We keep getting asked by hire firms and verge contractors for a small radio-controlled tracked slope mower. Their crews cut road banks, dams and the ground under solar panels, where a walk-behind isn't safe. The operator stands clear with a handset. I want a 550-class cut, banks up to 30 degrees, at least 4.5 km/h, and a cutting height from 30 to 130 mm that can be changed from the handset. There's no mains on these sites, so it has to work four hours at a stretch. A few minutes' stop to top up is fine.

It must go through a 1 m gate and stay under 650 mm high, or it won't pass beneath the panels. Keep it under 225 kg so two people can get it up a trailer ramp. Stay with 24 V on board, because the hire yards already have those chargers. It will live in rain, dust and wet grass, and hire customers will hit kerbs and stumps with it. Blade tip speed has to stay under the 96.5 m/s allowed for mowers, and the blade must stop within 5 seconds of the stop button or a lost signal. A yard fitter should be able to reach the power unit, the blade and the electrics with ordinary tools.

Plan on 500 a year and aim for a build cost of about 4,500 euros. We're a mid-sized equipment maker: we machine, paint, weld, cut, form and assemble in house. Around us we have foundries, forges, plastics and rubber moulders, a heat treater, electronics assemblers and the usual catalogue suppliers. I'd rather not sink money into big tooling until we know it sells.

## Design

**What a 30 degree bank asks for**

I size the machine at 203 kg. On 30 degrees the slope pulls back with 203 × 9.81 × 0.5 = 996 N. I add a tenth of the weight pressing on the ground, about 170 N, for rolling through grass. The mass centre must also stay between the track's ground contacts, so heavy items go low and forward.

The other hard case is a track hung outside the body that takes the whole machine when it bridges a hollow.

**Where four hours of energy comes from**

The blade needs up to 14 N m at 3,200 rpm, which is 4.7 kW. At half load, four hours take 9.4 kWh. In lead-acid at 43 Wh/kg that is about 219 kg, nearly the whole mass limit. In lithium, at perhaps 200 euros a kWh, it would take some 1,900 of the 4,500 euros. So a 224 cc petrol engine does the cutting.

The tracks could be driven from the engine too. But it is best placed on the deck, which moves, and each side would need its own clutch or hydraulic circuit. Two 24 V gearmotors steer by their speed difference and need only cables. A 28 V, 70 A alternator feeds them through two small 12 V batteries in series.

**Engine on the deck, not on the frame**

With the engine on the frame, a belt and a separate blade spindle would have to follow 130 mm of deck travel. I bolt a vertical-shaft engine to the deck and put the blade on its crankshaft. The price is that the lift raises about 55 kg (estimated).

The blade sweeps 536 mm over its raised wings, so its tip runs at 335 rad/s × 0.268 m = 90 m/s. A 3,600 rpm engine would reach 101 m/s and break the limit.

The batteries stand beside the cylinder. On the rear box's roof, at 570 mm, their 95 mm would pass the 650 mm limit.

**A body that carries overhung tracks**

The deck is 554 mm wide and the side walls stand 562 mm apart. With 150 mm tracks outside them, the width comes to 906 mm.

The track centre lies 94 mm outboard of the wall's middle. The whole weight on one track bends that wall with 1,991 N × 94 mm = 187 N m. Spread over the 480 mm shelf, and with the chevron openings taking about a third of the section, 6 mm plate sees 94 MPa. I double the moment for a drop off a kerb, to 375 N m: 189 MPa against S235's 235. A 5 mm wall would reach 272. The chevrons' sharp corners raise this locally; they must be rounded and worked for fatigue.

Folded 4 mm beams carry the wheels and are welded to the walls through shelves and gussets. At 500 a year, laser-cut, folded and welded sheet needs no press tools. That serves the cost aim for walls, hood, deck and rear box alike.

**Track drive**

The sprocket has 11 teeth at 60 mm pitch, a pitch radius of 105 mm. Climbing takes (996 + 170) × 0.105 / 2 = 61 N m a side; the gearmotor is rated at 66 and peaks at 130. The 21.8:1 reduction turns 3,000 rpm into 137 rpm, or 5.4 km/h.

The motors lie across the machine above the sprocket axes, 209 mm deep each, with 144 mm between their ends. A spring brake in each is to hold the machine on the bank when the power goes; that takes 996 × 0.105 / 2 / 21.8 = 2.4 N m at each motor, which its order must state.

The front idler stands 10 mm higher than the other wheels. On hard ground the track therefore rests on 258 mm instead of 540, which eases turning.

At peak torque one run of the track pulls 130 / 0.105 = 1,240 N more than the other. With 620 N left in the slack run, the two pull at most 2,480 N together. Over 64.5 mm that bends the output shaft at its outer bearing to 60 MPa in the 30 mm section. Twist and the keyed 25 mm end must still be worked out.

Wheels are sand-cast iron, turned for two sealed 6204 bearings each; sprockets are ductile iron. Both suit a foundry at 3,000 and 1,000 a year. Two M10 rods per side jack the idler through 70 mm to fit and tension the track.

**Raising the deck level**

Four separate lifting screws would have to stay in step at four corners. I use two cross shafts with equal 156 mm arms, which form a parallelogram with the deck. A 60 mm actuator stroke turns the front shaft 51 degrees and takes the blade from 150 down to 20 mm.

The arms pass through horizontal on the way, where a parallelogram can fold the wrong way. A tie rod on 50 mm levers, steeply inclined at that moment, carries the rear shaft through. The rear arms' eyes are slots, so small length errors can't bind the linkage.

The hardest point is the top: 540 N × 153 mm over a 63 mm effective lever is 1,300 N, or 650 N per actuator. Each is rated at 1,500 N, so one alone could hold the deck at rest. Their screws lock themselves.

**Blade, stumps and stones**

The blade is 4 mm 42CrMo4, hardened and ground. Two brass pins drive it and are meant to shear at about 260 N m (estimated, to be tested), before the crankshaft suffers. The blade bolt's grip adds to that and must be counted in. Skirts, a front baffle and a rubber rear flap reach 6 mm below it. The folded 4 mm baffle also props the skirts.

**Wiring to a moving deck**

Controls sit in a gasketed box at the rear, behind one panel. The deck moves 130 mm down and 31 mm forward, so its leads hang in loops. The three thin engine leads form one loom between a clip on the cross member and a clip on the crankcase, which keeps pull and flexing off the terminals.

The stop button and key switch carry the current of the contactor, starter solenoid and flywheel-brake coils, so pressing stop cuts the drive and sets the blade brake without relying on the processor. A switch on the brake earths the ignition as the pad sets, since 7 N m of brake and drag can't stop an engine pulling 14.

**Building it and getting back in**

The frame is welded and powder coated, then takes wheels and gearmotors. The deck is built complete on a bench and raised from below, and two axles pushed through the walls hold it. Tracks go on last.

Four screws free the hood for the engine, six the rear panel, and one M10 bolt the blade.

**Check against the brief**

- 550 class: narrowly missed. The deck is 554 mm wide, but the cutting edges sweep 535 mm. The blade must grow by 15 mm, its tip then at 335 × 0.276 = 92 m/s, and deck and body must widen with it, and the front baffle move forward, with the apron before it; the gate leaves 94 mm.
- 30 degrees: not shown. A straight climb takes 61 of 66 N m, a thin margin on an estimated mass; at 225 kg it takes 68. A turn that puts the whole climb on one track takes 122 N m before any scrubbing, close to the 130 peak, so it can only be brief and is to be tested. A higher reduction, for which the speed leaves room, must be worked out for both. With the mass centre estimated 279 mm up and 214 mm ahead of the rear wheels, it tips backward at 37.5 degrees. Grip, tipping and the engine's lubrication at that angle are to be tested, once the engine's maker allows it. The blade is cut past 33 degrees.
- 4.5 km/h: 5.4 worked at rated motor speed; to be tested on a bank.
- Cutting height 30 to 130 mm: range met, 20 to 150; changing it from the handset is not shown. The receiver and lift driver are in place, but the handset isn't in the model yet and must be chosen.
- Four hours: missed until the batteries' balance is worked out, and then to be tested. Full charging takes 6.4 × 125/75 = 10.7 N m of the engine's 14, so the controller drops the alternator when the blade labours. Long climbs in heavy grass run down the batteries. Their balance over four hours on a bank must be worked out; if it falls short, the engine needs more torque, which costs mass and fuel. The tank holds little more than a litre, about an hour's work by estimate, so expect several stops for fuel.
- 1 m gate: met, 906 mm. Height: met, 570 mm. Mass: 203 kg by estimate, under a tenth below 225, and the wider deck and body add to it; to be worked out again and weighed.
- 24 V: met, by two 12 V batteries in series. The yards must be asked whether their chargers suit the 10 A socket.
- Tip speed: 90 m/s at the governed 3,200 rpm, 92 with the longer blade. An engine runs faster unloaded, so that speed is to be measured; the governor must never let it pass 3,430, or 3,330 with the longer blade.
- Blade stop: 0.05 kg m² × 335 rad/s / 7 N m = 2.4 s; to be tested, for the button and for a lost signal.
- Rain, dust and wet grass: gasket, drains and sealed bearings are in place, but the box's eight grommets are open round their leads and must be sealed; to be tested.
- Kerbs and stumps: missed, as a blow can close the 6 mm between blade and skirt. The walls are worked for a doubled load and the blade's pins are meant to shear; to be tested.
- Yard service: few screws, as above, but the hood's four sit inside its lips; reaching them with a short hex key is to be tested.
- 4,500 euros: not costed, which must be done before release. Sheet metal without press tools, lead-acid batteries and catalogue drives serve it.

Two trade-offs remain. The tracks run outside the cut, so each pass leaves about 185 mm uncut on each side, most of it flattened; the buyer must be asked whether that will do. The blade clears the skirts by only 6 mm, so a dented skirt must be straightened before work. An unseen dent could make the blade throw steel, so the wider deck must also leave a gap, at the front baffle too, that a kerb blow can't close; its size is to be worked out and tested.

The model that follows has neither the longer blade nor the wider gap round it yet. Both, and the batteries' balance, which may call for another engine, hold up its release, as do the other changes and sums called for above.

design.py (build123d, millimetres) builds the pieces and their assembly, and ends with product, the parts list, where each made piece names the folder of its shop programs. Its other words: bodies: what moves as one, the first standing still; joins: how the copies of a body hold; joints: a tree, each at 0 in the pose drawn; after: joints that move first; holds_by: the pair that keeps a setting, or hand, or load; stops: copies that meet at the end of a range; loops: pins that close a linkage; couples: gears, screws, belts and cables; cables: drawn only; order: each copy with the way it comes from, and how far; show: about six seconds of the product at work; along: threaded on before the wire is fixed; in_place: wound, tied or threaded where it sits; yearly: how many are made in a year; spec: the ratings, loads, sizes and flows of such a product; drives: what moves each axis; tools: tool points with their payload; unit: two parts of one bought reducer or screw. Part 1 of 4:

FILE: design.py
"""Radio-controlled tracked slope mower of the 550 class: petrol engine on a lifting deck, two electric track drives."""
import math
from collections import Counter

from build123d import *


# x runs across the machine, the front is at -y, and y = 0 at the middle wheel. Side 1 is the machine's left.
SIDES = (1, -1)
SKIN, PANEL, PLATE, RIB, ARM_T = 2, 3, 4, 6, 8  # stock thicknesses
EDGE_BREAK = 0.3  # on the cut edges of the panels that a hand meets
CLEAR = {3: 3.4, 4: 4.5, 5: 5.5, 6: 6.6, 8: 9, 10: 11}  # clearance holes
CLINCH = {4: (5.4, 7.9, 2), 5: (6.4, 8.7, 2), 6: (8.7, 11, 4)}  # clinch nuts: hole, body, height

# Body
INNER, WALL = 281, 6  # half the width between the side walls, and their thickness, which alone carries the overhung tracks
OUTER = INNER + WALL
FRONT_Y, REAR_Y = -400, 510
NOSE_Z, TOP_Z, FLOOR_Z, KEEL_Z = 380, 570, 270, 130
RAKE = 9  # slope of the walls' top edge, the ledge, the rails and the hood
CHIN = [(FRONT_Y, 236, 40), (-318, 187, 40), (-268, KEEL_Z, 40)]  # lower front edge of the wall: y, z, radius
HEEL = [(348, KEEL_Z, 50), (348, 200, 10), (290, 200, 20), (290, FLOOR_Z - 8, 20), (REAR_Y, FLOOR_Z - 8, 10)]  # lower rear edge
CORNER_R = 15
CHEVRONS, CHEVRON_TIP, CHEVRON_STEP = 12, (-347, 353), (41.3, 3.3)
CHEVRON_ARM, CHEVRON_GROWTH, CHEVRON_W, CHEVRON_ANGLE = 21, 3.1, 11, 60
SIGHT_HOLE_D, VENT_HOLE, SMALL_HOLE = 34, (315, 440, 40), (336, 544, 6)
LIP_HOLES, LIP_HOLE_D = [(497, 546), (497, 484)], 4  # the rear box's side lips lie behind these
GRILLE_Z, LEDGE = 264, 50
GRILLE_SLOTS, GRILLE_FIRST, GRILLE_PITCH, GRILLE_W = 19, 13, 14.4, 7
GRILLE_INNER, GRILLE_OUTER = (293, 346), (280, 368)  # foot and head of the shortest and the longest slot
RAIL_D, RAIL_WALL, RAIL_BEND, RAIL_FOOT, RAIL_H, RAIL_END, RAIL_DRAIN = 22, 2, 36, 17, 71, 690, 6
RAIL_X = INNER - RAIL_D / 2
CROSS_RAIL_D, CROSS_RAIL_S, CROSS_RAIL_EAR = 20, 60, 7
RIVET_NUT = (7, 10, 1, 12)  # M5: hole, flange, its thickness, length
HOOD_HALF, HOOD_EDGE_H, HOOD_LIP = RAIL_X - RAIL_D / 2 - RIVET_NUT[2], 79, 18
HOOD_SCREWS = (110, 360)  # up the slope from the nose, under the hood
HOOD_FRONT, HOOD_REAR, HOOD_SCOOP, HOOD_SCOOP_HALF = 72, 394, 42, 175
HOOD_SHOULDER, HOOD_RISE, HOOD_FALL, HOOD_VALLEY_R, HOOD_SHOULDER_R = 144, 6.5, 10.5, 400, 380
HOOD_SLOT_W, HOOD_NOTCH_R, HOOD_NOTCH = 9, 40, 14
MID_SLOTS, MID_FIRST, MID_PITCH, MID_LENGTH, MID_GROWTH = 13, 83, 21, 88, 6
SIDE_SLOTS, SIDE_FIRST, SIDE_PITCH, SIDE_LENGTH, SIDE_GROWTH, SIDE_END, SIDE_TILT = 12, 105, 25, 98, -2.3, 247, 9
GUARD_R, GUARD_Y, GUARD_ARC, GUARD_LAND, GUARD_HALF = 108, 288, 85, 12, INNER - 0.5
GUARD_Z = TOP_Z - GUARD_R
GUARD_ROWS, GUARD_FIRST, GUARD_STEP, GUARD_SLOTS, GUARD_PITCH, GUARD_SLOT = 6, 3.5, 14.7, 8, 69, (37, 7)  # rows in degrees from the top
GUARD_NOTCH_X, GUARD_NOTCH_ARC = 257, 54
GUARD_SCREW = (197, 482)
LUG_SCREW = (GUARD_SCREW[0] - GUARD_Y, GUARD_SCREW[1] - GUARD_Z)
LUG_T, FINGER_X, FINGER_H, FINGER_GAP = 5, 200, 16, 0.5
MEMBER, MEMBER_Y, MEMBER_Z, MEMBER_R, MEMBER_PLUG = (30, 60), 163, 422, 4, 10
BULKHEAD_Y, BOX_LIP, TOP_LIP = 340, 27, 40  # rear face of the bulkhead; lips that take the service panel
GASKET_W, GASKET_T, GASKET_GAP = 20, 3, 2  # foam, free and squeezed
SERVICE_Y, SERVICE_TOP, SERVICE_SCREWS = REAR_Y - SKIN, 555, [(x, z) for z in (286, 541) for x in (-260, 0, 260)]
LIP_Y, SIDE_LIP, DRAIN_X, DRAIN_D = SERVICE_Y - GASKET_GAP, 24, 255, 8

# Undercarriage
TRACK_X, TRACK_W, LINKS, PITCH = 378, 150, 32, 60
CARCASS, LUG_H, CORD, TRACK_EDGE, TRACK_LAND = 19, 14, 10, 8, 34  # the cords lie CORD under the running face
LUG = [(8, 10), (-6, 10), (-5, 28), (-9, 35), (-22, 36), (-22, 55), (-9, 57), (-5, 73), (12, 73), (8, 46), (15, 32), (15, 16)]  # foot of a tread lug
LUG_DRAFT, GUIDE_GAP, GUIDE, GUIDE_H, GUIDE_DRAFT, POCKET = 15, 24, (26, 21), 22, 17, (32, 14, 16)  # the wheels roll on the ledges beside the pockets
WHEEL_R, WHEEL_W, WHEEL_RIM, WHEEL_WEB, TREAD_EDGE = 77, 22, 7, 12, 0.5
WHEEL_Z = WHEEL_R + CARCASS + LUG_H
IDLER, MIDDLE, TRAILER, SPROCKET = (-282, WHEEL_Z + 10), (0, WHEEL_Z), (258, WHEEL_Z), (253, 331)
TEETH, ROOT_R, TIP_R, TOOTH_FOOT, TOOTH_TIP, TOOTH_W = 11, 95, 109, 27, 14, 12
SPROCKET_W, SPROCKET_RIM_R, SPROCKET_WEB, SPROCKET_BOSS, SPROCKET_HUB = 18, 79, 10, (84, 16), (54, 36)
WINDOW_R, SPOKE_W, CAST_DRAFT = (45, 71), 30, 2
BEARING_6204, BEARING_RING, BEARING_GAP = (20, 47, 14), 28.6, 6
CIRCLIP_T, CIRCLIP_GROOVE, CIRCLIP_SLOT = 1.75, 49.5, 1.85  # DIN 472, bore 47
HUB_D, HUB_GRIP, HUB_HALF, HUB_SHOULDER_D, SEAT_FIT = 68, (62, 11), 23, 41, 0.02
BEARING_END = BEARING_GAP / 2 + BEARING_6204[2]
BEAM_W, BEAM_TOP, BEAM_FOOT, BEAM_NOSE, BEAM_SPAN = 108, 160, 68, (-330, 280), (-288, 240)
BEAM_IN = BEAM_W / 2 - PLATE
STACK_HALF, AXLE_HALF = BEAM_IN - 0.3, BEAM_IN - 0.5  # a wheel with its spacers, and its axle; the bolts draw the flanges in on the spacers
BEAM_WINDOW, BEAM_WINDOWS = 32, [(-400, -142), (-73, 73), (155, 400)]
SPANNER_WINDOW, SPANNER_Y = (60, 28), -159
BEAM_SLOT, BEAM_SPARE_Y = (-300, -153), 230
SHELF_SPAN, SHELF_W = (-240, 240), TRACK_X - BEAM_W / 2 - OUTER + 1
GUSSET, GUSSET_Y, SMALL_GUSSET, SMALL_GUSSET_Y = (113, 72), (-85, 91), (68, 38), 226
AXLE_D, AXLE_THREAD, TAP_RUN_OUT, SPACER_D, SPACER_BORE = 19.96, 20, 5, 25, 20.2
STUD_Y, ANCHOR_BOLT, TENSION_TRAVEL = -118, 50, 70  # the bolt on top of the beam holds an anchor, against which two nuts jack the idler forward
ANCHOR_W, ANCHOR_SPAN, ANCHOR_FOOT, ANCHOR_BEND, ANCHOR_NOTCH = 92, (-154, -85), 104, 12, (30, -133)
JACK_X, JACK_L, JACK_START, JACK_EYE_D, JACK_NOSE = 33, 160, 10, 44, 8  # M10 rods each side of the wheel, from the axle back

# Track drive: a bought gearmotor, whose motor lies above the sprocket's axis
MOTOR = (229, 436)
MOTOR_OFFSET = math.dist(MOTOR, SPROCKET)
GEAR_PINION, GEAR_FIRST, GEAR_SECOND = 8, 37.5, 11  # pitch radii
LAYSHAFT_X = MOTOR_OFFSET - GEAR_PINION - GEAR_FIRST
GEAR_OUTPUT = LAYSHAFT_X - GEAR_SECOND
GEAR_RATIO = GEAR_FIRST / GEAR_PINION * GEAR_OUTPUT / GEAR_SECOND
CASE_R, CASE_TOP_R, CASE_PAD, CASE_FLOOR, CASE_JOINT, CASE_BACK = 62, 48, 6, 20, 55, 67  # depths from the wall
CASE_BOLT_R, NOSE_D, NOSE_L = 48, 66, 46
MOTOR_R, MOTOR_FIN_R, MOTOR_END, BRAKE_END, STACK = 43, 47, 181, 209, (86, 152)
SHAFT_D, KEY, KEY_DEPTH, KEYWAY_TO = 25, (8, 7), 4, 15.8  # DIN 6885 key 8 x 7
SHAFT_SHOULDER = TRACK_X - INNER - SPROCKET_HUB[1] / 2
SHAFT_TIP, SPROCKET_KEY, SPROCKET_WASHER = 137, 32, (13, 35, 5)

# Deck lift: two shafts with equal arms make a parallelogram with the deck, and a second one with the tie rod
FRONT_SHAFT = (-327, 302)
REAR_SHAFT = (150, FRONT_SHAFT[1])
ARM, ARM_ANGLE, LEVER, LEVER_ANGLE = 156, 12, 70, 118
FRONT_ARM_X, REAR_ARM_X, LEVER_X = 236, 186, 265  # inner faces
TIE, TIE_D, TIE_SPACER, TIE_THREAD, TIE_SETTING = 50, 12, 10, 22, 4  # its levers' length; the tie rod takes the rear arms through their dead centre
ROD_END_D, ROD_END_TH, ROD_END_PITCH, ROD_END_TL = 8, 8, 1.25, 25  # ISO 12240-4 series K, M8: bore, thread, pitch, thread length
ROD_END_B, ROD_END_C, ROD_END_HEAD, ROD_END_BALL, ROD_END_H = 12, 9, 24, 15.88, 42  # widths of ball and eye, their diameters, length from the ball
ARM_BOSS, ARM_EYE, LEVER_EYE, PIN_HOLE = 20, 13, 11, 8.2
LIFT_TUBE_D, LIFT_TUBE_WALL, LIFT_TUBE_HALF, LIFT_AXLE_D, LIFT_STUD, LIFT_STUD_IN = 25, 4, INNER - 2, 16, 40, 20
LIFT_AXLE_HALF, LIFT_AXLE_HOLE, LIFT_THREAD, LIFT_WASHER = OUTER, 16.4, 22, (10.5, 25, 4)  # the axles go in through the walls, end flush with them, and tie them together
SHAFT_BUSH, EYE_BUSH = (16.1, 18, 17, 24), (10, 12, 7, 18)  # bore, seat, length, flange
ARM_SLOT = (4, 10.3)  # free travel and width for the rear hangers' pins
ACTUATOR_X, ACTUATOR_PIN, STROKE, EYE_W = 254.5, (-72, 375), 60, 20
ACTUATOR_OFFSET, ACTUATOR_TUBE, ACTUATOR_CAN, ACTUATOR_GEAR, ACTUATOR_REACH = 38, 30, 80, (14, 44), 194
EAR_X, EAR_WEB, EAR_H, EAR_CLIP, BOSS_D = 240, 38, 24, 21, 18

# Deck, engine and blade
CUT_HEIGHT, BLADE_DEPTH, SKIRT_DROP, CRANK_Y = 150, 100, 6, -45  # the deck stands at the top of its travel; its rim lies below the blade all round
DECK_Z, DECK_DEPTH = CUT_HEIGHT + BLADE_DEPTH, BLADE_DEPTH + SKIRT_DROP
DECK_HALF, DECK_FRONT, DECK_REAR, APRON, APRON_ANGLE, TAIL = 277, -281, 378, 42, 80, 45
SKIRT_CHAMFER, DECK_CORNER = 45, 2
BAFFLE_R, BAFFLE_FLANGE, BAFFLE_BOLT = 276.5, 32, (50, 20)
EXHAUST_AT, EXHAUST_D, EXHAUST_HOLE = (-101, -165), 20, 30
ENGINE_PLATE_D, ENGINE_PLATE_FLAT, ENGINE_HOLE_D, ENGINE_PCD = 230, 97, 90, 203
ENGINE_Z = DECK_Z + PLATE
EARTH_BOLT = 40  # the engine's third bolt stands out of its foot, which is bare there, for the two minus leads and their nut
CLIP_BOSS, CLIP_BOSS_D, CLIP_BOSS_THREAD = (-84, 35, 100), 14, 10  # face of the crankcase's boss for the leads' clip, from the engine's origin
CRANK_SHOULDER, CRANK_TIP, PULLEY_W, CRANK_KEY, CRANK_KEY_AT, ALTERNATOR_KEY = 16, 80, 24, 50, 47, 16
BELT_ANGLE, BELT_C, CRANK_PULLEY, ALTERNATOR_PULLEY = 153, 199.4, 125, 75
BELT_W, BELT_H, BELT_PITCH_H, GROOVE_DEPTH = 11, 8, 3.3, 12  # V-belt section A: width at the datum line, height, its part above that line
CRANK_GROOVE, ALTERNATOR_GROOVE = 38, 34  # ISO 4183, above and below 118 datum diameter
BELT_Z = ENGINE_Z - CRANK_SHOULDER - PULLEY_W / 2
ALTERNATOR_R, ALTERNATOR_H, ALTERNATOR_EAR, ALTERNATOR_SHAFT, ALTERNATOR_COLLAR = 60, 125, 88, 17, 28
ALTERNATOR_SWING, ALTERNATOR_SLOT = 15, 36  # 23 in to fit the belt and 23 out to take it up
SMALL_KEY, SMALL_KEY_DEPTH, SMALL_KEYWAY_TO = (5, 5), 3, 10.8  # DIN 6885 key 5 x 5
BLADE_HUB, BLADE_FLANGE, BLADE_PIN_X, BLADE_PIN = (44, 46), (76, 10), 29, (5, 14)  # grooved brass pins, which shear at 260 N m
BLADE_HALF, BLADE_W, BLADE_DROP, BLADE_STEP, BLADE_BEND = 266, 56, 14, (62, 104), 10
WING_X, WING_Y, WING, WING_ANGLE, WING_NOTCH, EDGE_X, EDGE_ANGLE, EDGE_LAND = 196, 6, 28, 25, 34, 150, 25, 0.4
BELT_GUARD_HALF, BELT_GUARD_H, BELT_GUARD_SPAN, BELT_GUARD_FLANGE = 72, 51, (-68, 264), (72, 138)
BELT_GUARD_BOLTS = [(u, v) for u in (86, 126) for v in (-87, 87)]
FLAP_HALF, FLAP_Z, FLAP_STRIP, FLAP_BOLTS = 270, -28, 24, (-240, -80, 80, 240)
HANGER_FOOT = 50

# The batteries stand on the deck beside the cylinder, which keeps the mass centre forward; from the crankshaft's axis
BATTERY, BATTERY_AT, BATTERY_ROOM = (98, 151, 95), (152, -88), 2  # room at each wall, for the blocks' tolerance
BATTERY_POST, POST_H = (30, 63), 6
POST_WINDOW, POST_WINDOW_R, POST_WINDOW_DROP = (86, 140), 6, 22  # in the cover, for the terminals with their lugs and boots
MAT_T, PAD, PAD_GAP, PAD_AT = 3, (20, 60, 15), 13, (-2, 105)  # a rubber mat beneath; a soft rubber pad on each, squeezed to the gap
LINER, LINER_Z = (50, 50, 3), 50  # foam on the cover's walls, squeezed to the room
COVER_IN = (BATTERY[0] + 2 * BATTERY_ROOM, 2 * BATTERY[1] + 2 * BATTERY_ROOM, MAT_T + BATTERY[2] + PAD_GAP)
COVER_FOOT, COVER_REAR_X = 26, 20  # its rear wall ends here, and lets the leads out
COVER_NUTS = [(x, end * (COVER_IN[1] / 2 + 16)) for end, xs in ((-1, (12, 36)), (1, (-34, 8))) for x in xs]
LINER_PLACES = [((side * COVER_IN[0] / 2, end * BATTERY[1] / 2), (-side, 0, 0)) for side in SIDES for end in SIDES] + [((-15, end * COVER_IN[1] / 2), (0, -end, 0)) for end in SIDES]
BREAKER_AT = (180, 135)

# Lamps
LAMP_X, LAMP_Y, LAMP_Z, LAMP_D, LAMP_BEZEL, LAMP_DEPTH, LAMP_TAIL_W = 188, -398, 435, 70, 18, 34, 8
BRACKET_W, BRACKET_SPAN, BRACKET_EAR, LAMP_SCREW_S, LAMP_PIVOT = 28, (7, 74), 52, 18, (63, 19)

# Electrics in the rear box, as x and z on the bulkhead or the service panel
BOARD, BOARD_Z, BOARD_T, BOARD_STAND, BOARD_CORNER, BOARD_HOLE = (150, 84), 488, 1.6, 8, 3, 3.2
BOARD_HOLES = [(x, y) for y in (-37, 37) for x in (-70, 0, 70)]
PLUG_ROWS, PLUG_H = (-31, 33), 12  # power plugs along the board's lower edge, signal plugs along the upper
POWER_PLUGS = {"contactor": -58, "left lamp": -45, "engine brake": -32, "solenoid": -19, "ignition": 13, "alternator": 26, "right lamp": 39, "supply": 55}
SIGNAL_PLUGS = {"left driver": -58, "lift driver": -45, "voltmeter": -34, "tilt sensor": -22, "stop": -10, "lamp button": 12, "key": 23, "receiver": 37, "right driver": 54}
DRIVER, DRIVER_AT, DRIVER_HOLES = (70, 140, 42), (236, 383), 78
CONTACTOR_AT, FUSE_AT, UNIT_HOLES = (220, 520), (-220, 520), 30
SOLENOID_AT, RECEIVER_AT, TILT_AT, LIFT_DRIVER_AT, EARTH_AT = (-140, 410), (-45, 415), (45, 415), (140, 400), (110, 310)
GROMMET, ENGINE_GROMMET, BATTERY_GROMMETS = (25, 19, 28), (-95, 455), [(-60, 335), (-100, 335)]
GROMMETS = [(side * x, z) for x, z in ((135, 532), (180, 488)) for side in SIDES] + [(-100, 497), ENGINE_GROMMET, *BATTERY_GROMMETS]
CLIP_X, CLIP_D, CLIP_LEG, CLIP_PILOT = (135, -135, ENGINE_GROMMET[0], -55, 0), 12, 13.5, 3.8
STOP_AT, KEY_AT, LAMP_BUTTON_AT, SOCKET_AT, METER_AT = (0, 385), (-190, 475), (-190, 385), (230, 505), (0, 495)
SWITCH_HOLE, METER_HOLE = 22.3, (45.5, 26.5)
STOP_COLLAR, STOP_HEAD, STOP_STEM, STOP_BARREL, STOP_BLOCK = (29.5, 11), (40, 19, 39), 9, 13, (10, 38, 47)
VENT_AT, VENT_HOLE_W, VENT_W, AERIAL_AT, AERIAL_HOLE = (165, 385), 92, 116, (-100, 505), 12.3

UP, DOWN = (Align.CENTER, Align.CENTER, Align.MIN), (Align.CENTER, Align.CENTER, Align.MAX)


def sin(degrees):
    return math.sin(math.radians(degrees))


def cos(degrees):
    return math.cos(math.radians(degrees))


def tan(degrees):
    return math.tan(math.radians(degrees))


def polar(radius, degrees, centre=(0, 0)):
    return (centre[0] + radius * cos(degrees), centre[1] + radius * sin(degrees))


def heading(a, b):
    return math.degrees(math.atan2(b[1] - a[1], b[0] - a[0]))


def raked(s, h=0):
    """y and z of the place s up the slope from the nose and h above it."""
    return polar(h, RAKE + 90, polar(s, RAKE, (FRONT_Y, NOSE_Z)))


LEVER_PIN = polar(LEVER, LEVER_ANGLE, FRONT_SHAFT)
FRONT_PIN, REAR_PIN = polar(ARM, ARM_ANGLE, FRONT_SHAFT), polar(ARM, ARM_ANGLE, REAR_SHAFT)
TIE_PINS = [polar(TIE, LEVER_ANGLE, shaft) for shaft in (FRONT_SHAFT, REAR_SHAFT)]
TIE_X, TIE_Y = FRONT_ARM_X - TIE_SPACER - ROD_END_B / 2, (TIE_PINS[0][0] + TIE_PINS[1][0]) / 2
TIE_HALF = TIE_PINS[1][0] - TIE_Y - ROD_END_H + TIE_THREAD - TIE_SETTING
ACTUATOR_OUT = math.dist(ACTUATOR_PIN, LEVER_PIN)
ALTERNATOR_AT = polar(BELT_C, BELT_ANGLE)
ALTERNATOR_BOLTS = [polar(side * ALTERNATOR_EAR, BELT_ANGLE + 90, ALTERNATOR_AT) for side in SIDES]
ENGINE_BOLTS = [polar(ENGINE_PCD / 2, BELT_ANGLE + 120 * k) for k in range(3)]
GUARD_BOLTS = [polar(v, BELT_ANGLE + 90, polar(u, BELT_ANGLE)) for u, v in BELT_GUARD_BOLTS]
CASE_BOLTS = [polar(CASE_BOLT_R, heading(SPROCKET, MOTOR) + 45 + 90 * k, SPROCKET) for k in range(4)]
BOARD_POSTS = [(x, BOARD_Z + y) for x, y in BOARD_HOLES]
REAR_SCREWS = [(side * DRIVER_AT[0], DRIVER_AT[1] + end * DRIVER_HOLES) for side in SIDES for end in SIDES]
REAR_SCREWS += [(x + side * UNIT_HOLES, z) for x, z in (CONTACTOR_AT, FUSE_AT, SOLENOID_AT, RECEIVER_AT, TILT_AT, LIFT_DRIVER_AT, EARTH_AT) for side in SIDES]
BAFFLE_BOLTS = [polar(side * BAFFLE_BOLT[0], turn, polar(BAFFLE_R - BAFFLE_BOLT[1], turn - 90)) for side in SIDES for turn in (0, side * 45)]
COVER_BOLTS = [(BATTERY_AT[0] + x, BATTERY_AT[1] + y) for x, y in COVER_NUTS]
BREAKER_SCREWS = [(BREAKER_AT[0] + side * UNIT_HOLES, BREAKER_AT[1]) for side in SIDES]


# Sketch helpers
def outline(*corners):
    """A polygon; a corner with a third number is rounded to that radius."""
    with BuildSketch() as sketch:
        points = [c[:2] for c in corners]
        turn = sum(a[0] * b[1] - a[1] * b[0] for a, b in zip(points, points[1:] + points[:1]))
        Polygon(*(points if turn > 0 else points[::-1]), align=None)
        for corner in corners:
            if len(corner) > 2 and corner[2]:
                fillet(sketch.vertices().sort_by_distance((*corner[:2], 0))[0], corner[2])
    return sketch.sketch


def folded(t, *corners):
    """The section of a sheet of thickness t along its middle line; a corner's third number is its inside radius (t if left out)."""
    points = [Vector(*c[:2]) for c in corners]
    ways = [(b - a).normalized() for a, b in zip(points, points[1:])]
    left, right = [], []
    for point, corner, before, after in zip(points, corners, [ways[0], *ways], [*ways, ways[-1]]):
        mitre = Vector(-before.Y - after.Y, before.X + after.X) * (t / 2 / (1 + before.dot(after)))
        turn, inside = before.cross(after).Z, corner[2] if len(corner) > 2 else t
        radii = (0, 0) if abs(turn) < 1e-9 else (inside, inside + t) if turn > 0 else (inside + t, inside)
        left.append(((point + mitre).X, (point + mitre).Y, radii[0]))
        right.append(((point - mitre).X, (point - mitre).Y, radii[1]))
    return outline(*right, *left[::-1])


def link(r1, r2, length, angle=0):
    """Two circles and their common tangents: one at the origin, one at length along angle."""
    lean = math.degrees(math.acos((r1 - r2) / length))
    end = polar(length, angle)
    with BuildSketch() as sketch:
        with BuildLine():
            ThreePointArc(polar(r1, angle + lean), polar(-r1, angle), polar(r1, angle - lean))
            Line(polar(r1, angle - lean), polar(r2, angle - lean, end))
            ThreePointArc(polar(r2, angle - lean, end), polar(r2, angle, end), polar(r2, angle + lean, end))
            Line(polar(r2, angle + lean, end), polar(r1, angle + lean))
        make_face()
    return sketch.sketch


def turned(*corners):
    """A body of revolution about z, from the corners (radius, z) of its section."""
    with BuildPart() as body:
        with BuildSketch(Plane.XZ):
            add(outline(*corners))
        revolve(axis=Axis.Z)
    return body.part


def sleeve(bore, outside, length, edge=0.0):
    with BuildPart() as ring:
        Cylinder(outside / 2, length, align=UP)
        if edge:
            chamfer(ring.edges().filter_by(GeomType.CIRCLE), edge)
        Hole(bore / 2)
    return ring.part


def brushed(blank, t):
    """A sheet piece of thickness t with the edges of its outline, slots and large holes broken; the brush leaves a round, drawn as a chamfer."""
    with BuildPart() as piece:
        add(blank)
        sides = [face for face in piece.faces() if 2 * face.area > t * sum(edge.length for edge in face.edges())]  # wider than the cut faces
        rims = [edge for edge, count in Counter(edge for face in sides for edge in face.edges()).items() if count == 1]
        chamfer([edge for edge in rims if edge.length > (math.pi * CLEAR[10] + 1 if edge.is_closed else t)], EDGE_BREAK)  # not screw holes or bend reliefs
    return piece.part


# Frame. Flat plates lie in their own x-y plane.
def chevron(k):
    tip = (CHEVRON_TIP[0] + k * CHEVRON_STEP[0], CHEVRON_TIP[1] + k * CHEVRON_STEP[1])
    ends = [polar(CHEVRON_ARM + k * CHEVRON_GROWTH, way * CHEVRON_ANGLE, tip) for way in SIDES]
    backs = [polar(CHEVRON_W, way * (CHEVRON_ANGLE - 90), end) for way, end in zip(SIDES, ends)]
    return outline(tip, ends[1], backs[1], (tip[0] + CHEVRON_W / sin(CHEVRON_ANGLE), tip[1]), backs[0], ends[0])


def side_wall_blank():
    knee = polar(GUARD_R, 90 + GUARD_ARC, (GUARD_Y, GUARD_Z))
    with BuildPart() as wall:
        with BuildSketch():
            add(outline((FRONT_Y, NOSE_Z), *CHIN, *HEEL, (REAR_Y, TOP_Z, CORNER_R), (GUARD_Y, TOP_Z), knee))
            with BuildLine():  # the shoulder that follows the guard
                RadiusArc(knee, (GUARD_Y, TOP_Z), GUARD_R)
                Line((GUARD_Y, TOP_Z), knee)
            make_face()
            add([chevron(k) for k in range(CHEVRONS)], mode=Mode.SUBTRACT)
        extrude(amount=WALL)
        for y, z, d in (VENT_HOLE, SMALL_HOLE, (*MOTOR, SIGHT_HOLE_D), (*SPROCKET, NOSE_D + 0.5), (*GUARD_SCREW, CLEAR[5]), (MEMBER_Y, MEMBER_Z, CLEAR[10])):
            with Locations((y, z)):
                Hole(d / 2)
        with Locations(*CASE_BOLTS):
            Hole(CLEAR[8] / 2)
        with Locations(FRONT_SHAFT, REAR_SHAFT):
            Hole(LIFT_AXLE_HOLE / 2)
        with Locations(*LIP_HOLES):
            Hole(LIP_HOLE_D / 2)
    return wall.part


def make_side_wall():
    return brushed(side_wall_blank(), WALL)


def front_panel_blank():
    corner = (FRONT_Y + PANEL / 2, NOSE_Z - PANEL / 2 * tan(45 - RAKE / 2))
    with BuildPart() as panel:
        with BuildSketch(Plane.YZ):
            add(folded(PANEL, (corner[0], GRILLE_Z), corner, raked(LEDGE, -PANEL / 2)))
        extrude(amount=INNER, both=True)
        with BuildSketch(Plane.XZ.offset(-FRONT_Y)):
            for k in range(GRILLE_SLOTS):
                foot, head = (a + (b - a) * k / (GRILLE_SLOTS - 1) for a, b in zip(GRILLE_INNER, GRILLE_OUTER))
                with Locations(*[(side * (GRILLE_FIRST + k * GRILLE_PITCH), (foot + head) / 2) for side in SIDES]):
                    SlotOverall(head - foot, GRILLE_W, rotation=90)
        extrude(amount=-PANEL, mode=Mode.SUBTRACT)
        with Locations(*[on_rake(side * LAMP_X, LAMP_SCREW_S, 0) for side in SIDES]):
            Cylinder(CLEAR[6] / 2, 2 * PANEL, mode=Mode.SUBTRACT)
        with Locations(*[on_rake(side * RAIL_X, RAIL_FOOT, 0) for side in SIDES]):
            Cylinder(RAIL_DRAIN / 2, 2 * PANEL, mode=Mode.SUBTRACT)  # lets water out of the rails
    return panel.part


def make_front_panel():
    return brushed(front_panel_blank(), PANEL)


def rail_tube(side):
    with BuildPart() as rail:
        with BuildLine(Plane.YZ) as path:
            FilletPolyline((0, 0), (0, RAIL_H), (RAIL_END - RAIL_FOOT, RAIL_H), radius=RAIL_BEND)
        with BuildSketch():
            Circle(RAIL_D / 2)
            Circle(RAIL_D / 2 - RAIL_WALL, mode=Mode.SUBTRACT)
        sweep(path=path.wire())
        with Locations(*[Location((0, s - RAIL_FOOT, RAIL_H), (0, -side * 90, 0)) for s in HOOD_SCREWS]):
            Cylinder(RIVET_NUT[0] / 2, RAIL_D, align=UP, mode=Mode.SUBTRACT)  # for the hood's rivet nuts
    return rail.part


def make_left_rail():
    return rail_tube(1)


def make_right_rail():
    return rail_tube(-1)


def make_cross_rail():
    with BuildPart() as rail:
        with BuildSketch(Plane.YZ):
            Circle(CROSS_RAIL_D / 2)
            Circle(CROSS_RAIL_D / 2 - RAIL_WALL, mode=Mode.SUBTRACT)
        extrude(amount=RAIL_X - CROSS_RAIL_EAR, both=True)
        with GridLocations(2 * RAIL_X, 0, 2, 1):
            Hole(RAIL_D / 2)  # notched to the rails
    return rail.part


def hood_blank():
    edge = (HOOD_HALF - SKIN / 2, HOOD_EDGE_H + SKIN / 2)
    shoulder = (HOOD_SHOULDER, edge[1] + (edge[0] - HOOD_SHOULDER) * tan(HOOD_FALL), HOOD_SHOULDER_R)
    half = [shoulder, edge, (edge[0], edge[1] - HOOD_LIP)]
    valley = (0, shoulder[1] - HOOD_SHOULDER * tan(HOOD_RISE), HOOD_VALLEY_R)
    scoop_r = (HOOD_SCOOP_HALF**2 + HOOD_SCOOP**2) / 2 / HOOD_SCOOP
    with BuildPart() as hood:
        with BuildSketch(Plane.XZ.offset(-HOOD_REAR)):
            add(folded(SKIN, *[(-c[0], *c[1:]) for c in half[::-1]], valley, *half))
        extrude(amount=HOOD_REAR - HOOD_FRONT)
        with BuildSketch():
            for k in range(MID_SLOTS):
                with Locations((0, MID_FIRST + k * MID_PITCH)):
                    SlotOverall(MID_LENGTH + k * MID_GROWTH, HOOD_SLOT_W)
            with Locations((0, HOOD_REAR - HOOD_SCOOP + scoop_r)):
                Circle(scoop_r)  # scoop in the rear edge
        extrude(amount=2 * RAIL_H, mode=Mode.SUBTRACT)
        for side in SIDES:
            flank = Plane((side * SIDE_END, 0, edge[1] + (edge[0] - SIDE_END) * tan(HOOD_FALL)), (cos(SIDE_TILT), 0, -side * sin(SIDE_TILT)), (side * sin(SIDE_TILT), 0, cos(SIDE_TILT)))
            with BuildSketch(flank):
                for k in range(SIDE_SLOTS):
                    length = SIDE_LENGTH + k * SIDE_GROWTH
                    with Locations((-side * length / 2, SIDE_FIRST + k * SIDE_PITCH)):
                        SlotOverall(length, HOOD_SLOT_W)
                with Locations((side * (LAMP_X - SIDE_END), HOOD_FRONT + HOOD_NOTCH - HOOD_NOTCH_R)):
                    Circle(HOOD_NOTCH_R)  # room behind the lamp
            extrude(amount=HOOD_LIP / 2, both=True, mode=Mode.SUBTRACT)
        with Locations(*[Location((side * edge[0], s, RAIL_H), (0, 90, 0)) for side in SIDES for s in HOOD_SCREWS]):
            Cylinder(CLEAR[5] / 2, SKIN, mode=Mode.SUBTRACT)
    return hood.part


def make_hood():
    return brushed(hood_blank(), SKIN)


def guard_blank():
    """About the axis of its curve."""
    foot = 90 + GUARD_ARC
    with BuildPart() as guard:
        with BuildSketch(Plane.YZ):
            with BuildLine():
                for r in (GUARD_R, GUARD_R - SKIN):
                    CenterArc((0, 0), r, 90, GUARD_ARC)
                Polyline((0, GUARD_R), (GUARD_LAND, GUARD_R), (GUARD_LAND, GUARD_R - SKIN), (0, GUARD_R - SKIN))
                Line(polar(GUARD_R, foot), polar(GUARD_R - SKIN, foot))
            make_face()
        extrude(amount=GUARD_HALF, both=True)
        for row in range(GUARD_ROWS):
            with BuildSketch(Plane.XY.rotated((GUARD_FIRST + row * GUARD_STEP, 0, 0)).offset(GUARD_R)):
                with Locations(((-1) ** row * GUARD_PITCH / 4, 0)), GridLocations(GUARD_PITCH, 0, GUARD_SLOTS, 1):
                    SlotOverall(*GUARD_SLOT)
            extrude(amount=-2 * SKIN, mode=Mode.SUBTRACT)
        for side in SIDES:  # notches for the rails
            with BuildSketch(Plane.YZ.offset(side * GUARD_NOTCH_X)):
                add(outline((0, 0), (GUARD_R, 0), (GUARD_R, 2 * GUARD_R), polar(3 * GUARD_R, 90 + GUARD_NOTCH_ARC)))
            extrude(amount=side * INNER, mode=Mode.SUBTRACT)
    return guard.part


def make_guard():
    return brushed(guard_blank(), SKIN)


def make_guard_lug():
    with BuildPart() as lug:
        with BuildSketch():
            with Locations(polar(4, heading((0, 0), LUG_SCREW), LUG_SCREW)):
                RectangleRounded(32, 22, 6, rotation=heading((0, 0), LUG_SCREW))
            Circle(GUARD_R - SKIN, mode=Mode.INTERSECT)
        extrude(amount=LUG_T)
        with Locations(LUG_SCREW):
            Hole(5 / 2)  # M5
    return lug.part


def make_guard_finger():
    """Reaches under the bulkhead's top strip to its wall, so that the guard can't turn about its two screws."""
    tip, top = BULKHEAD_Y - SKIN - GUARD_Y - FINGER_GAP, GUARD_R - SKIN
    with BuildPart() as finger:
        extrude(outline((0, top), (0, top - FINGER_H, 6), (tip, top - FINGER_H, 3), (tip, top - FINGER_GAP, 3), (GUARD_LAND + 4, top - FINGER_GAP), (GUARD_LAND, top)), PLATE)
    return finger.part


def make_cross_member():
    with BuildPart() as tube:
        with BuildSketch(Plane.YZ):
            RectangleRounded(*MEMBER, MEMBER_R)
            RectangleRounded(MEMBER[0] - 2 * SKIN, MEMBER[1] - 2 * SKIN, MEMBER_R - SKIN, mode=Mode.SUBTRACT)
        extrude(amount=INNER, both=True)
        with Locations(*[(x + CLIP_LEG, 0, -MEMBER[1] / 2) for x in CLIP_X]):
            Cylinder(CLIP_PILOT / 2, 3 * SKIN, mode=Mode.SUBTRACT)  # for the cable clips' screws
    return tube.part


def make_member_plug():
    with BuildPart() as plug:
        with BuildSketch():
            RectangleRounded(MEMBER[0] - 2 * SKIN - 0.4, MEMBER[1] - 2 * SKIN - 0.4, MEMBER_R)
        extrude(amount=MEMBER_PLUG)
        Hole(10 / 2)  # M10
    return plug.part


def bulkhead_blank():
    """Top strip, front wall, floor and lower lip of the rear box in one sheet."""
    front, floor, rear, top = BULKHEAD_Y - SKIN / 2, FLOOR_Z + SKIN / 2, LIP_Y - SKIN / 2, TOP_Z - SKIN / 2
    holes = [(GROMMET[0], GROMMETS), (4.2, BOARD_POSTS), (CLINCH[5][0], REAR_SCREWS)]
    with BuildPart() as sheet:
        with BuildSketch(Plane.YZ):
            add(folded(SKIN, (GUARD_Y + GUARD_LAND + 0.5, top), (front, top), (front, floor), (rear, floor), (rear, FLOOR_Z + BOX_LIP)))
        extrude(amount=INNER, both=True)
        with BuildSketch(Plane.XZ.offset(-BULKHEAD_Y)):
            for d, places in holes:
                with Locations(*places):
                    Circle(d / 2)
        extrude(amount=SKIN, mode=Mode.SUBTRACT)
        with BuildSketch(Plane.XZ.offset(-LIP_Y)):
            with Locations(*SERVICE_SCREWS[:3]):
                Circle(CLINCH[5][0] / 2)
        extrude(amount=SKIN, mode=Mode.SUBTRACT)
        with Locations(*[(side * DRAIN_X, LIP_Y - SIDE_LIP, floor) for side in SIDES]):
            Cylinder(DRAIN_D / 2, SKIN, mode=Mode.SUBTRACT)  # drains
    return sheet.part


def make_bulkhead():
    return brushed(bulkhead_blank(), SKIN)


def box_top_blank():
    rear, top = LIP_Y - SKIN / 2, TOP_Z - SKIN / 2
    with BuildPart() as sheet:
        with BuildSketch(Plane.YZ):
            add(folded(SKIN, (BULKHEAD_Y - 0.5, top), (rear, top, CORNER_R - 2 * SKIN), (rear, TOP_Z - TOP_LIP)))
        extrude(amount=INNER, both=True)
        with BuildSketch(Plane.XZ.offset(-LIP_Y)):
            with Locations(*SERVICE_SCREWS[3:]):
                Circle(CLINCH[5][0] / 2)
        extrude(amount=SKIN, mode=Mode.SUBTRACT)
    return sheet.part


def make_box_top():
    return brushed(box_top_blank(), SKIN)


def service_panel_blank():
    with BuildPart() as panel:
        with BuildSketch():
            with Locations((0, (FLOOR_Z + SKIN + SERVICE_TOP) / 2)):
                RectangleRounded(2 * INNER - 2, SERVICE_TOP - FLOOR_Z - SKIN, 4)
            with Locations(VENT_AT):
                Rectangle(VENT_HOLE_W, VENT_HOLE_W, mode=Mode.SUBTRACT)
            with Locations(METER_AT):
                Rectangle(*METER_HOLE, mode=Mode.SUBTRACT)
        extrude(amount=SKIN)
        with Locations(STOP_AT, KEY_AT, LAMP_BUTTON_AT, SOCKET_AT):
            Hole(SWITCH_HOLE / 2)
        with Locations(AERIAL_AT):
            Hole(AERIAL_HOLE / 2)
        with Locations(*SERVICE_SCREWS):
            Hole(CLEAR[6] / 2)
    return panel.part


def make_service_panel():
    return brushed(service_panel_blank(), SKIN)


def side_lip(side):
    """An angle on the wall, between the box's upper and lower lips; with them it makes a frame for the gasket."""
    wall, rear, foot, head = INNER - SKIN / 2, LIP_Y - SKIN / 2, FLOOR_Z + BOX_LIP, TOP_Z - TOP_LIP
    with BuildPart() as lip:
        with BuildSketch(Plane.XY.offset(foot)):
            add(folded(SKIN, (side * wall, LIP_Y - SIDE_LIP), (side * wall, rear), (side * (INNER - SIDE_LIP), rear)))
        extrude(amount=head - foot)
        with Locations((side * wall, LIP_Y - SIDE_LIP, head)):
            Box(SKIN, SIDE_LIP - 2.5 * SKIN, SERVICE_TOP - head, align=(Align.CENTER, Align.MIN, Align.MIN))
    return lip.part


def make_left_lip():
    return side_lip(1)


def make_right_lip():
    return side_lip(-1)


def make_panel_gasket():
    width, height = 2 * INNER - 2, SERVICE_TOP - FLOOR_Z - 2 * SKIN
    with BuildPart() as gasket:
        with BuildSketch():
            with Locations((0, SERVICE_TOP - height / 2)):
                RectangleRounded(width, height, 4)
                RectangleRounded(width - 2 * GASKET_W, height - 2 * GASKET_W, 30, mode=Mode.SUBTRACT)
        extrude(amount=GASKET_T)
        with Locations(*SERVICE_SCREWS):
            Hole(CLEAR[6] / 2)
    return gasket.part


# Undercarriage
def track_beam_blank():
    flange, top, flat_top = BEAM_W / 2 - PLATE / 2, BEAM_TOP - PLATE / 2, BEAM_TOP - 2 * PLATE
    nose = flat_top - 2 - BEAM_FOOT
    with BuildPart() as beam:
        with BuildSketch(Plane.XZ):
            add(folded(PLATE, (-flange, BEAM_FOOT), (-flange, top), (flange, top), (flange, BEAM_FOOT)))
        extrude(amount=-BEAM_NOSE[0], both=True)
        with BuildSketch(Plane.YZ):
            with Locations((sum(BEAM_NOSE) / 2, BEAM_FOOT + nose / 2)):
                SlotOverall(BEAM_NOSE[1] - BEAM_NOSE[0], nose)
            with Locations((sum(BEAM_SPAN) / 2, BEAM_TOP)):
                Rectangle(BEAM_SPAN[1] - BEAM_SPAN[0], nose)
            with Locations((sum(BEAM_SLOT) / 2, IDLER[1])):
                SlotOverall(BEAM_SLOT[1] - BEAM_SLOT[0], 8.5, mode=Mode.SUBTRACT)
            with Locations(MIDDLE, TRAILER, (BEAM_SPARE_Y, WHEEL_Z)):
                Circle(8.5 / 2, mode=Mode.SUBTRACT)
        extrude(amount=BEAM_W, both=True, mode=Mode.INTERSECT)
        with BuildSketch(Plane.XY.offset(BEAM_TOP)):
            for front, rear in BEAM_WINDOWS:
                with Locations((0, (front + rear) / 2)):
                    RectangleRounded(BEAM_WINDOW, rear - front, 8)
            with Locations((0, SPANNER_Y)):
                RectangleRounded(*SPANNER_WINDOW, 8)  # over the tension nuts
            with Locations((0, STUD_Y)):
                Circle(CLEAR[10] / 2)
        extrude(amount=-PLATE, mode=Mode.SUBTRACT)
        ends = [e for e in beam.edges().filter_by(Axis.Z) if abs(abs(e.center().X) - BEAM_WINDOW / 2) < 0.01 and min(abs(e.center().Y - y) for y in BEAM_SPAN) < 0.01]
        fillet(ends, 18)
    return beam.part


def make_track_beam():
    return brushed(track_beam_blank(), PLATE)


def make_shelf():
    with BuildPart() as shelf:
        Box(SHELF_W, SHELF_SPAN[1] - SHELF_SPAN[0], PLATE, align=UP)
    return shelf.part


def gusset(reach, height):
    with BuildPart() as plate:
        extrude(outline((0, 0), (reach, 0), (reach, PLATE), (PLATE, height), (0, height)), RIB / 2, both=True)
    return plate.part


def make_gusset():
    return gusset(*GUSSET)


def make_small_gusset():
    return gusset(*SMALL_GUSSET)


def wheel_section(stock=0.0):
    """Half of the cast wheel from its hub out to its rim: radius and z."""
    web, rim = WHEEL_WEB / 2, WHEEL_R - WHEEL_RIM
    return [(HUB_D / 2, HUB_HALF + stock), (HUB_D / 2 + 1, web, 3), (rim - 2, web, 3), (rim, WHEEL_W / 2 + stock)]


def make_wheel():
    seat, half, face = (BEARING_6204[1] - SEAT_FIT) / 2, wheel_section(), WHEEL_W / 2
    tread = [(WHEEL_R - TREAD_EDGE, face), (WHEEL_R, face - TREAD_EDGE)]
    with BuildPart() as wheel:
        with BuildSketch(Plane.XZ):
            add(outline((0, HUB_HALF), *half, *tread, *[(r, -z, *e) for r, z, *e in (half + tread)[::-1]], (0, -HUB_HALF)))
        revolve(axis=Axis.Z)
        with Locations((0, 0, -HUB_HALF)):  # turned true, to be gripped by
            add(sleeve(HUB_GRIP[0], 2 * HUB_D, HUB_GRIP[1]), mode=Mode.SUBTRACT)
        add(turned((0, -HUB_HALF), (HUB_SHOULDER_D / 2, -HUB_HALF), (HUB_SHOULDER_D / 2, -BEARING_END), (seat, -BEARING_END), (seat, HUB_HALF - 1), (seat + 1, HUB_HALF), (0, HUB_HALF)), mode=Mode.SUBTRACT)
        with Locations((0, 0, BEARING_END)):
            Cylinder(CIRCLIP_GROOVE / 2, CIRCLIP_SLOT, align=UP, mode=Mode.SUBTRACT)
    return wheel.part


def tapped_bar(d, half, thread, drill, depth, lead=0.5):
    """A round bar along z with a tapped hole in each end."""
    end = [(0, half), (d / 2 - lead, half), (d / 2, half - lead)]
    with BuildPart() as bar:
        add(turned(*end, *[(r, -z) for r, z in end[::-1]]))
        with Locations(Location((0, 0, half)), Location((0, 0, -half), (180, 0, 0))):
            Cylinder(thread / 2, depth, align=DOWN, mode=Mode.SUBTRACT)
            Cylinder(drill / 2, depth + TAP_RUN_OUT, align=DOWN, mode=Mode.SUBTRACT)
    return bar.part


def make_wheel_axle():
    return tapped_bar(AXLE_D, AXLE_HALF, 8, 6.8, AXLE_THREAD)


def make_axle_spacer():
    return sleeve(SPACER_BORE, SPACER_D, STACK_HALF - BEARING_END)


def make_bearing_spacer():
    return sleeve(SPACER_BORE, SPACER_D, BEARING_GAP)

def make_tension_eye():
    """The idler's spacer, with z = 0 on the bearing; a rod screws in along x, down onto the axle."""
    length, nose, r = STACK_HALF - BEARING_END, SPACER_D / 2, JACK_EYE_D / 2
    with BuildPart() as eye:
        add(turned((0, 0), (nose, 0), (nose, JACK_NOSE), (r, JACK_NOSE), (r, length - 1), (r - 1, length), (0, length)))
        Hole(SPACER_BORE / 2)
        with Locations(Location((0, 0, JACK_X - BEARING_END), (0, 90, 0))):
            Cylinder(10 / 2, r, align=UP, mode=Mode.SUBTRACT)  # M10
    return eye.part


def make_tension_anchor():
    """Under the beam's top; its two legs straddle the idler when that is right back."""
    (front, rear), top = ANCHOR_SPAN, BEAM_TOP - PLATE - ARM_T / 2
    with BuildPart() as anchor:
        with BuildSketch(Plane.YZ):
            add(folded(ARM_T, (front + ARM_T / 2, ANCHOR_FOOT), (front + ARM_T / 2, top, ANCHOR_BEND), (rear, top)))
        extrude(amount=ANCHOR_W / 2, both=True)
        with Locations((0, front, ANCHOR_FOOT)):
            Box(ANCHOR_NOTCH[0], ANCHOR_NOTCH[1] - front, BEAM_TOP, align=(Align.CENTER, Align.MIN, Align.MIN), mode=Mode.SUBTRACT)
        with Locations(*[Location((side * JACK_X, front, IDLER[1]), (-90, 0, 0)) for side in SIDES]):
            Cylinder(CLEAR[10] / 2, ARM_T, align=UP, mode=Mode.SUBTRACT)
        with Locations((0, STUD_Y, top)):
            Cylinder(CLEAR[10] / 2, ARM_T, mode=Mode.SUBTRACT)
    return anchor.part


def sprocket_casting(stock=0.0):
    """Parted in its middle plane; stock lies on the hub's faces."""
    lean, tooth = tan(CAST_DRAFT), [(ROOT_R - 3, -TOOTH_FOOT / 2), (TIP_R, -TOOTH_TIP / 2), (TIP_R, TOOTH_TIP / 2), (ROOT_R - 3, TOOTH_FOOT / 2)]
    web, boss, hub, rim, face = SPROCKET_WEB / 2, SPROCKET_BOSS[1] / 2, SPROCKET_HUB[1] / 2 + stock, SPROCKET_W / 2, TOOTH_W / 2
    with BuildPart() as casting:
        with BuildSketch(Plane.XZ):
            add(outline((0, 0), (ROOT_R, 0), (ROOT_R - face * lean, face), (ROOT_R - 5, rim), (SPROCKET_RIM_R, rim), (SPROCKET_RIM_R - 4, web), (SPROCKET_BOSS[0] / 2 + 1, web), (SPROCKET_BOSS[0] / 2 - 2, boss), (SPROCKET_HUB[0] / 2 + 1, boss, 3), (SPROCKET_HUB[0] / 2 + 1 - (hub - boss) * 3 * lean, hub), (0, hub)))
        revolve(axis=Axis.Z)
        with BuildSketch():
            with PolarLocations(0, TEETH):
                add(outline(*tooth))
        extrude(amount=face, taper=CAST_DRAFT)
        with BuildSketch(Plane.XY.offset(boss)) as windows:
            Circle(WINDOW_R[1])
            Circle(WINDOW_R[0], mode=Mode.SUBTRACT)
            with PolarLocations(0, 2, angular_range=180):
                Rectangle(2 * ROOT_R, SPOKE_W, mode=Mode.SUBTRACT)
            fillet(windows.vertices(), 9)
        extrude(amount=-boss, taper=CAST_DRAFT, mode=Mode.SUBTRACT)
        mirror(about=Plane.XY)
    return casting.part


def keyed_bore(d, width, to):
    with BuildSketch() as bore:
        Circle(d / 2)
        Rectangle(to, width, align=(Align.MIN, Align.CENTER))
    return bore.sketch


def bore_leads(d, z0, z1, edge=0.8):
    """The chamfers at both mouths of a bore."""
    return turned((0, z0), (d / 2 + edge, z0), (d / 2 - 1, z0 + edge + 1), (d / 2 - 1, z1 - edge - 1), (d / 2 + edge, z1), (0, z1))


def make_sprocket():
    half = SPROCKET_HUB[1] / 2
    with BuildPart() as sprocket:
        add(sprocket_casting())
        extrude(keyed_bore(SHAFT_D, KEY[0], KEYWAY_TO), half, both=True, mode=Mode.SUBTRACT)
        add(bore_leads(SHAFT_D, -half, half), mode=Mode.SUBTRACT)
    return sprocket.part


def track_runs():
    """The way round the wheels: for each, its centre, its radius, and the angles at which the track meets and leaves it."""
    wheels = [(IDLER, WHEEL_R), (MIDDLE, WHEEL_R), (TRAILER, WHEEL_R), (SPROCKET, ROOT_R)]
    leaves = [heading(a, b) - math.degrees(math.acos((ra - rb) / math.dist(a, b))) for (a, ra), (b, rb) in zip(wheels, wheels[1:] + wheels[:1])]
    return [(centre, r, meets, meets + (goes - meets) % 360) for (centre, r), meets, goes in zip(wheels, leaves[-1:] + leaves[:-1], leaves)]


TOOTH_ANGLE = sum(track_runs()[-1][2:]) / 2 - 180 / TEETH  # a core of the track lies in the middle of the sprocket's wrap


def track_stations(phase):
    """One place on the running face for each link, with z outward; phase 0 is at the cores."""
    runs, legs = track_runs(), []
    for (centre, r, meets, goes), (ahead, ra, next_meets, _) in zip(runs, runs[1:] + runs[:1]):
        start = polar(r, goes, centre)
        legs.append((math.radians(goes - meets) * (r + CORD), lambda s, c=centre, r=r, a=meets: (polar(r, a + math.degrees(s / (r + CORD)), c), a + math.degrees(s / (r + CORD)))))
        legs.append((math.dist(start, polar(ra, next_meets, ahead)), lambda s, p=start, a=goes: (polar(s, a + 90, p), a)))
    length, places = sum(leg for leg, _ in legs), []
    for k in range(LINKS):
        s = (length - legs[-1][0] - legs[-2][0] / 2 + (k + phase) * length / LINKS) % length
        for leg, place in legs:
            if 0 <= s < leg:
                point, angle = place(s)
                places.append(Plane(point, polar(1, angle + 90), polar(1, angle)).location)
            s -= leg
    return places


def make_track():
    """Drawn as it lies round its wheels, with x along the machine and y up."""
    runs = track_runs()
    start = polar(runs[0][1], runs[0][3], runs[0][0])
    half = [(0, TRACK_LAND), (CARCASS - TRACK_EDGE, TRACK_W / 2), (CARCASS, TRACK_W / 2)]
    with BuildPart() as lug:
        with BuildSketch(Plane.XY.offset(CARCASS - 3)):
            add(outline(*LUG))
        extrude(amount=LUG_H + 3)
        draft([f for f in lug.faces() if abs(f.normal_at().Z) < 0.01], Plane.XY.offset(CARCASS - 3), LUG_DRAFT)
    with BuildPart() as core:  # what each steel core carries: two guide teeth inside and two lugs outside
        with PolarLocations(0, 2):
            add(lug.part)
        with BuildSketch(Plane.XY.offset(2)):
            with GridLocations(0, GUIDE_GAP + GUIDE[1], 1, 2):
                Rectangle(*GUIDE)
        extrude(amount=-GUIDE_H - 2, taper=GUIDE_DRAFT)
    with BuildPart() as track:
        with BuildLine() as path:
            for (centre, r, meets, goes), (ahead, ra, next_meets, next_goes) in zip(runs, runs[1:] + runs[:1]):
                Line(polar(r, goes, centre), polar(ra, next_meets, ahead))
                CenterArc(ahead, ra, next_meets, next_goes - next_meets)
        with BuildSketch(Plane(start, polar(1, runs[0][3]), polar(1, runs[0][3] + 90))):
            add(outline(*half, *[(n, -w) for n, w in half[::-1]]))
        sweep(path=path.wire())
        with Locations(*track_stations(0.5)):
            with Locations((0, 0, POCKET[2])):
                Box(POCKET[0], POCKET[1], POCKET[2] + 4, align=DOWN, mode=Mode.SUBTRACT)  # the sprocket's teeth drive here
            with Locations((0, 0, CARCASS - 1.5)):
                Box(POCKET[0], POCKET[1] - 4, 4, align=UP, mode=Mode.SUBTRACT)
        with Locations(*track_stations(0)):
            add(core.part)
        Box(4 * REAR_Y, 10, 2 * TRACK_W, align=(Align.CENTER, Align.MAX, Align.CENTER), mode=Mode.SUBTRACT)  # the lugs flatten on the ground
    return track.part


# Bought gearmotor. The output points along z, from the wall's inner face; the motor lies at +x.
SMALL_BEARING, OUTPUT_BEARING, OUTPUT_SEAL, SEAL_LIP = (15, 32, 9), (30, 55, 13), (30, 55, 7), 0.3  # 6002, 6006, lip seal
SMALL_BEARINGS = [(0, -CASE_JOINT - 9), (LAYSHAFT_X, -CASE_JOINT - 9), (LAYSHAFT_X, -CASE_FLOOR), (MOTOR_OFFSET, -CASE_FLOOR), (MOTOR_OFFSET, -MOTOR_END + 3)]


def make_gearbox_case():
    with BuildPart() as case:
        with BuildSketch(Plane.XY.offset(-CASE_JOINT)):
            add(link(CASE_R, CASE_TOP_R, MOTOR_OFFSET))
        extrude(amount=CASE_JOINT - CASE_PAD)
        with Locations((0, 0, -CASE_PAD)):
            Cylinder(NOSE_D / 2, NOSE_L + CASE_PAD, align=UP)
            chamfer(case.edges().group_by(Axis.Z)[-1], 1)
            with PolarLocations(CASE_BOLT_R, 4, start_angle=45):
                Cylinder(9, CASE_PAD, align=UP)
        with BuildSketch(Plane.XY.offset(-CASE_JOINT)):
            add(link(CASE_R - 6, CASE_TOP_R - 6, MOTOR_OFFSET))
        extrude(amount=CASE_JOINT - CASE_FLOOR, mode=Mode.SUBTRACT)
        Hole(22)
        with Locations((0, 0, NOSE_L)):
            Cylinder(OUTPUT_BEARING[1] / 2, OUTPUT_BEARING[2] + OUTPUT_SEAL[2], align=DOWN, mode=Mode.SUBTRACT)
        with Locations(*[(x, 0, z) for x, z in SMALL_BEARINGS[2:4]]):
            Cylinder(SMALL_BEARING[1] / 2, SMALL_BEARING[2], align=UP, mode=Mode.SUBTRACT)
        with PolarLocations(CASE_BOLT_R, 4, start_angle=45):
            Cylinder(4, 18, align=DOWN, mode=Mode.SUBTRACT)  # M8
    return case.part


def make_bearing_cap():
    with BuildPart() as cap:
        add(turned((0, -CASE_PAD), (13, -CASE_PAD), (13, 2), (12, 3), (0, 3)))
        add(hexagon(8, 3), mode=Mode.SUBTRACT)
    return cap.part


def make_gearbox_cover():
    with BuildPart() as cover:
        with BuildSketch(Plane.XY.offset(-CASE_BACK)):
            add(link(CASE_R, CASE_TOP_R, MOTOR_OFFSET))
        extrude(amount=CASE_BACK - CASE_JOINT)
        with Locations(*[(x, 0, z) for x, z in SMALL_BEARINGS[:2]]):
            Cylinder(SMALL_BEARING[1] / 2, SMALL_BEARING[2], align=UP, mode=Mode.SUBTRACT)
        with Locations((MOTOR_OFFSET, 0)):
            Hole(GEAR_PINION + 0.5)
    return cover.part


def keyseat(length, width, depth, r):
    """A keyseat along z, open toward +x, in a shaft of radius r."""
    with BuildPart() as seat:
        with BuildSketch(Plane.YZ.offset(r - depth)):
            SlotOverall(length, width, rotation=90)
        extrude(amount=2 * depth)
    return seat.part


def make_output_shaft():
    end, journal = SHAFT_SHOULDER + SPROCKET_HUB[1] - 1, SMALL_BEARING[0] / 2 - 0.02
    neck, r = OUTPUT_BEARING[0] / 2 + 0.98, SHAFT_D / 2 - 0.01
    with BuildPart() as shaft:
        add(turned((0, -CASE_JOINT - 8.5), (journal, -CASE_JOINT - 8.5), (journal, -CASE_JOINT + 0.2), (10, -CASE_JOINT + 0.2), (10, -39), (GEAR_OUTPUT - 0.1, -39), (GEAR_OUTPUT - 0.1, -22), (neck, -22), (neck, NOSE_L - 20.2), (neck - 1, NOSE_L - 20.2), (neck - 1, SHAFT_SHOULDER), (r, SHAFT_SHOULDER), (r, end - 1), (r - 1, end), (6, end), (6, SHAFT_TIP - 1), (5, SHAFT_TIP), (0, SHAFT_TIP)))
        with Locations(Location((0, 0, TRACK_X - INNER))):
            add(keyseat(SPROCKET_KEY, KEY[0], KEY_DEPTH, SHAFT_D / 2), mode=Mode.SUBTRACT)
    return shaft.part


def make_layshaft():
    journal = SMALL_BEARING[0] / 2 - 0.02
    return turned((0, -CASE_JOINT - 8.5), (journal, -CASE_JOINT - 8.5), (journal, -53), (GEAR_FIRST - 0.1, -53), (GEAR_FIRST - 0.1, -41), (GEAR_SECOND - 0.1, -41), (GEAR_SECOND - 0.1, -CASE_FLOOR - 0.2), (journal, -CASE_FLOOR - 0.2), (journal, -CASE_FLOOR + 8.5), (0, -CASE_FLOOR + 8.5))


def make_motor_housing():
    with BuildPart() as housing:
        with BuildSketch(Plane.XY.offset(-MOTOR_END)):
            Circle(MOTOR_R)
            with PolarLocations(MOTOR_R, 28):
                Rectangle(2 * (MOTOR_FIN_R - MOTOR_R), 4)
        extrude(amount=MOTOR_END - CASE_BACK)
        with Locations((MOTOR_R + 4, 0, -CASE_BACK - 34)):
            Box(20, 32, 40)  # terminal box
        add(turned((0, -CASE_BACK), (MOTOR_R - 3, -CASE_BACK), (MOTOR_R - 3, 12 - MOTOR_END), (16, 12 - MOTOR_END), (16, 3 - MOTOR_END), (9, 3 - MOTOR_END), (9, -MOTOR_END), (0, -MOTOR_END)), mode=Mode.SUBTRACT)
    return housing.part


def make_motor_stator():
    with BuildPart() as stator:
        add(turned((24.5, -STACK[0]), (27, -STACK[0]), (27, 10 - STACK[0]), (37, 10 - STACK[0]), (37, -STACK[0]), (MOTOR_R - 3, -STACK[0]), (MOTOR_R - 3, -STACK[1]), (37, -STACK[1]), (37, -10 - STACK[1]), (27, -10 - STACK[1]), (27, -STACK[1]), (24.5, -STACK[1])))
    return stator.part


def make_hall_board():
    return turned((18, 12 - MOTOR_END), (34, 12 - MOTOR_END), (34, 14 - MOTOR_END), (18, 14 - MOTOR_END))


def make_motor_rotor():
    """Shaft with its pinion, magnets and brake disc."""
    r, pinion = SMALL_BEARING[0] / 2 - 0.02, GEAR_PINION - 0.1
    return turned((0, -CASE_FLOOR + 8.5), (r, -CASE_FLOOR + 8.5), (r, -CASE_FLOOR - 0.2), (pinion, -CASE_FLOOR - 0.2), (pinion, -STACK[0]), (24, -STACK[0]), (24, -STACK[1]), (10, -STACK[1]), (10, 12.2 - MOTOR_END), (r, 12.2 - MOTOR_END), (r, -MOTOR_END - 0.3), (30, -MOTOR_END - 0.3), (30, -MOTOR_END - 5.3), (0, -MOTOR_END - 5.3))


def make_motor_brake():
    return turned((33, -MOTOR_END), (39, -MOTOR_END), (39, 2 - BRAKE_END), (37, -BRAKE_END), (12, -BRAKE_END), (12, -MOTOR_END - 5.6), (33, -MOTOR_END - 5.6))


def make_gearbox_bearing():
    return sleeve(*SMALL_BEARING, 0.3)


def make_output_bearing():
    return sleeve(*OUTPUT_BEARING, 0.5)
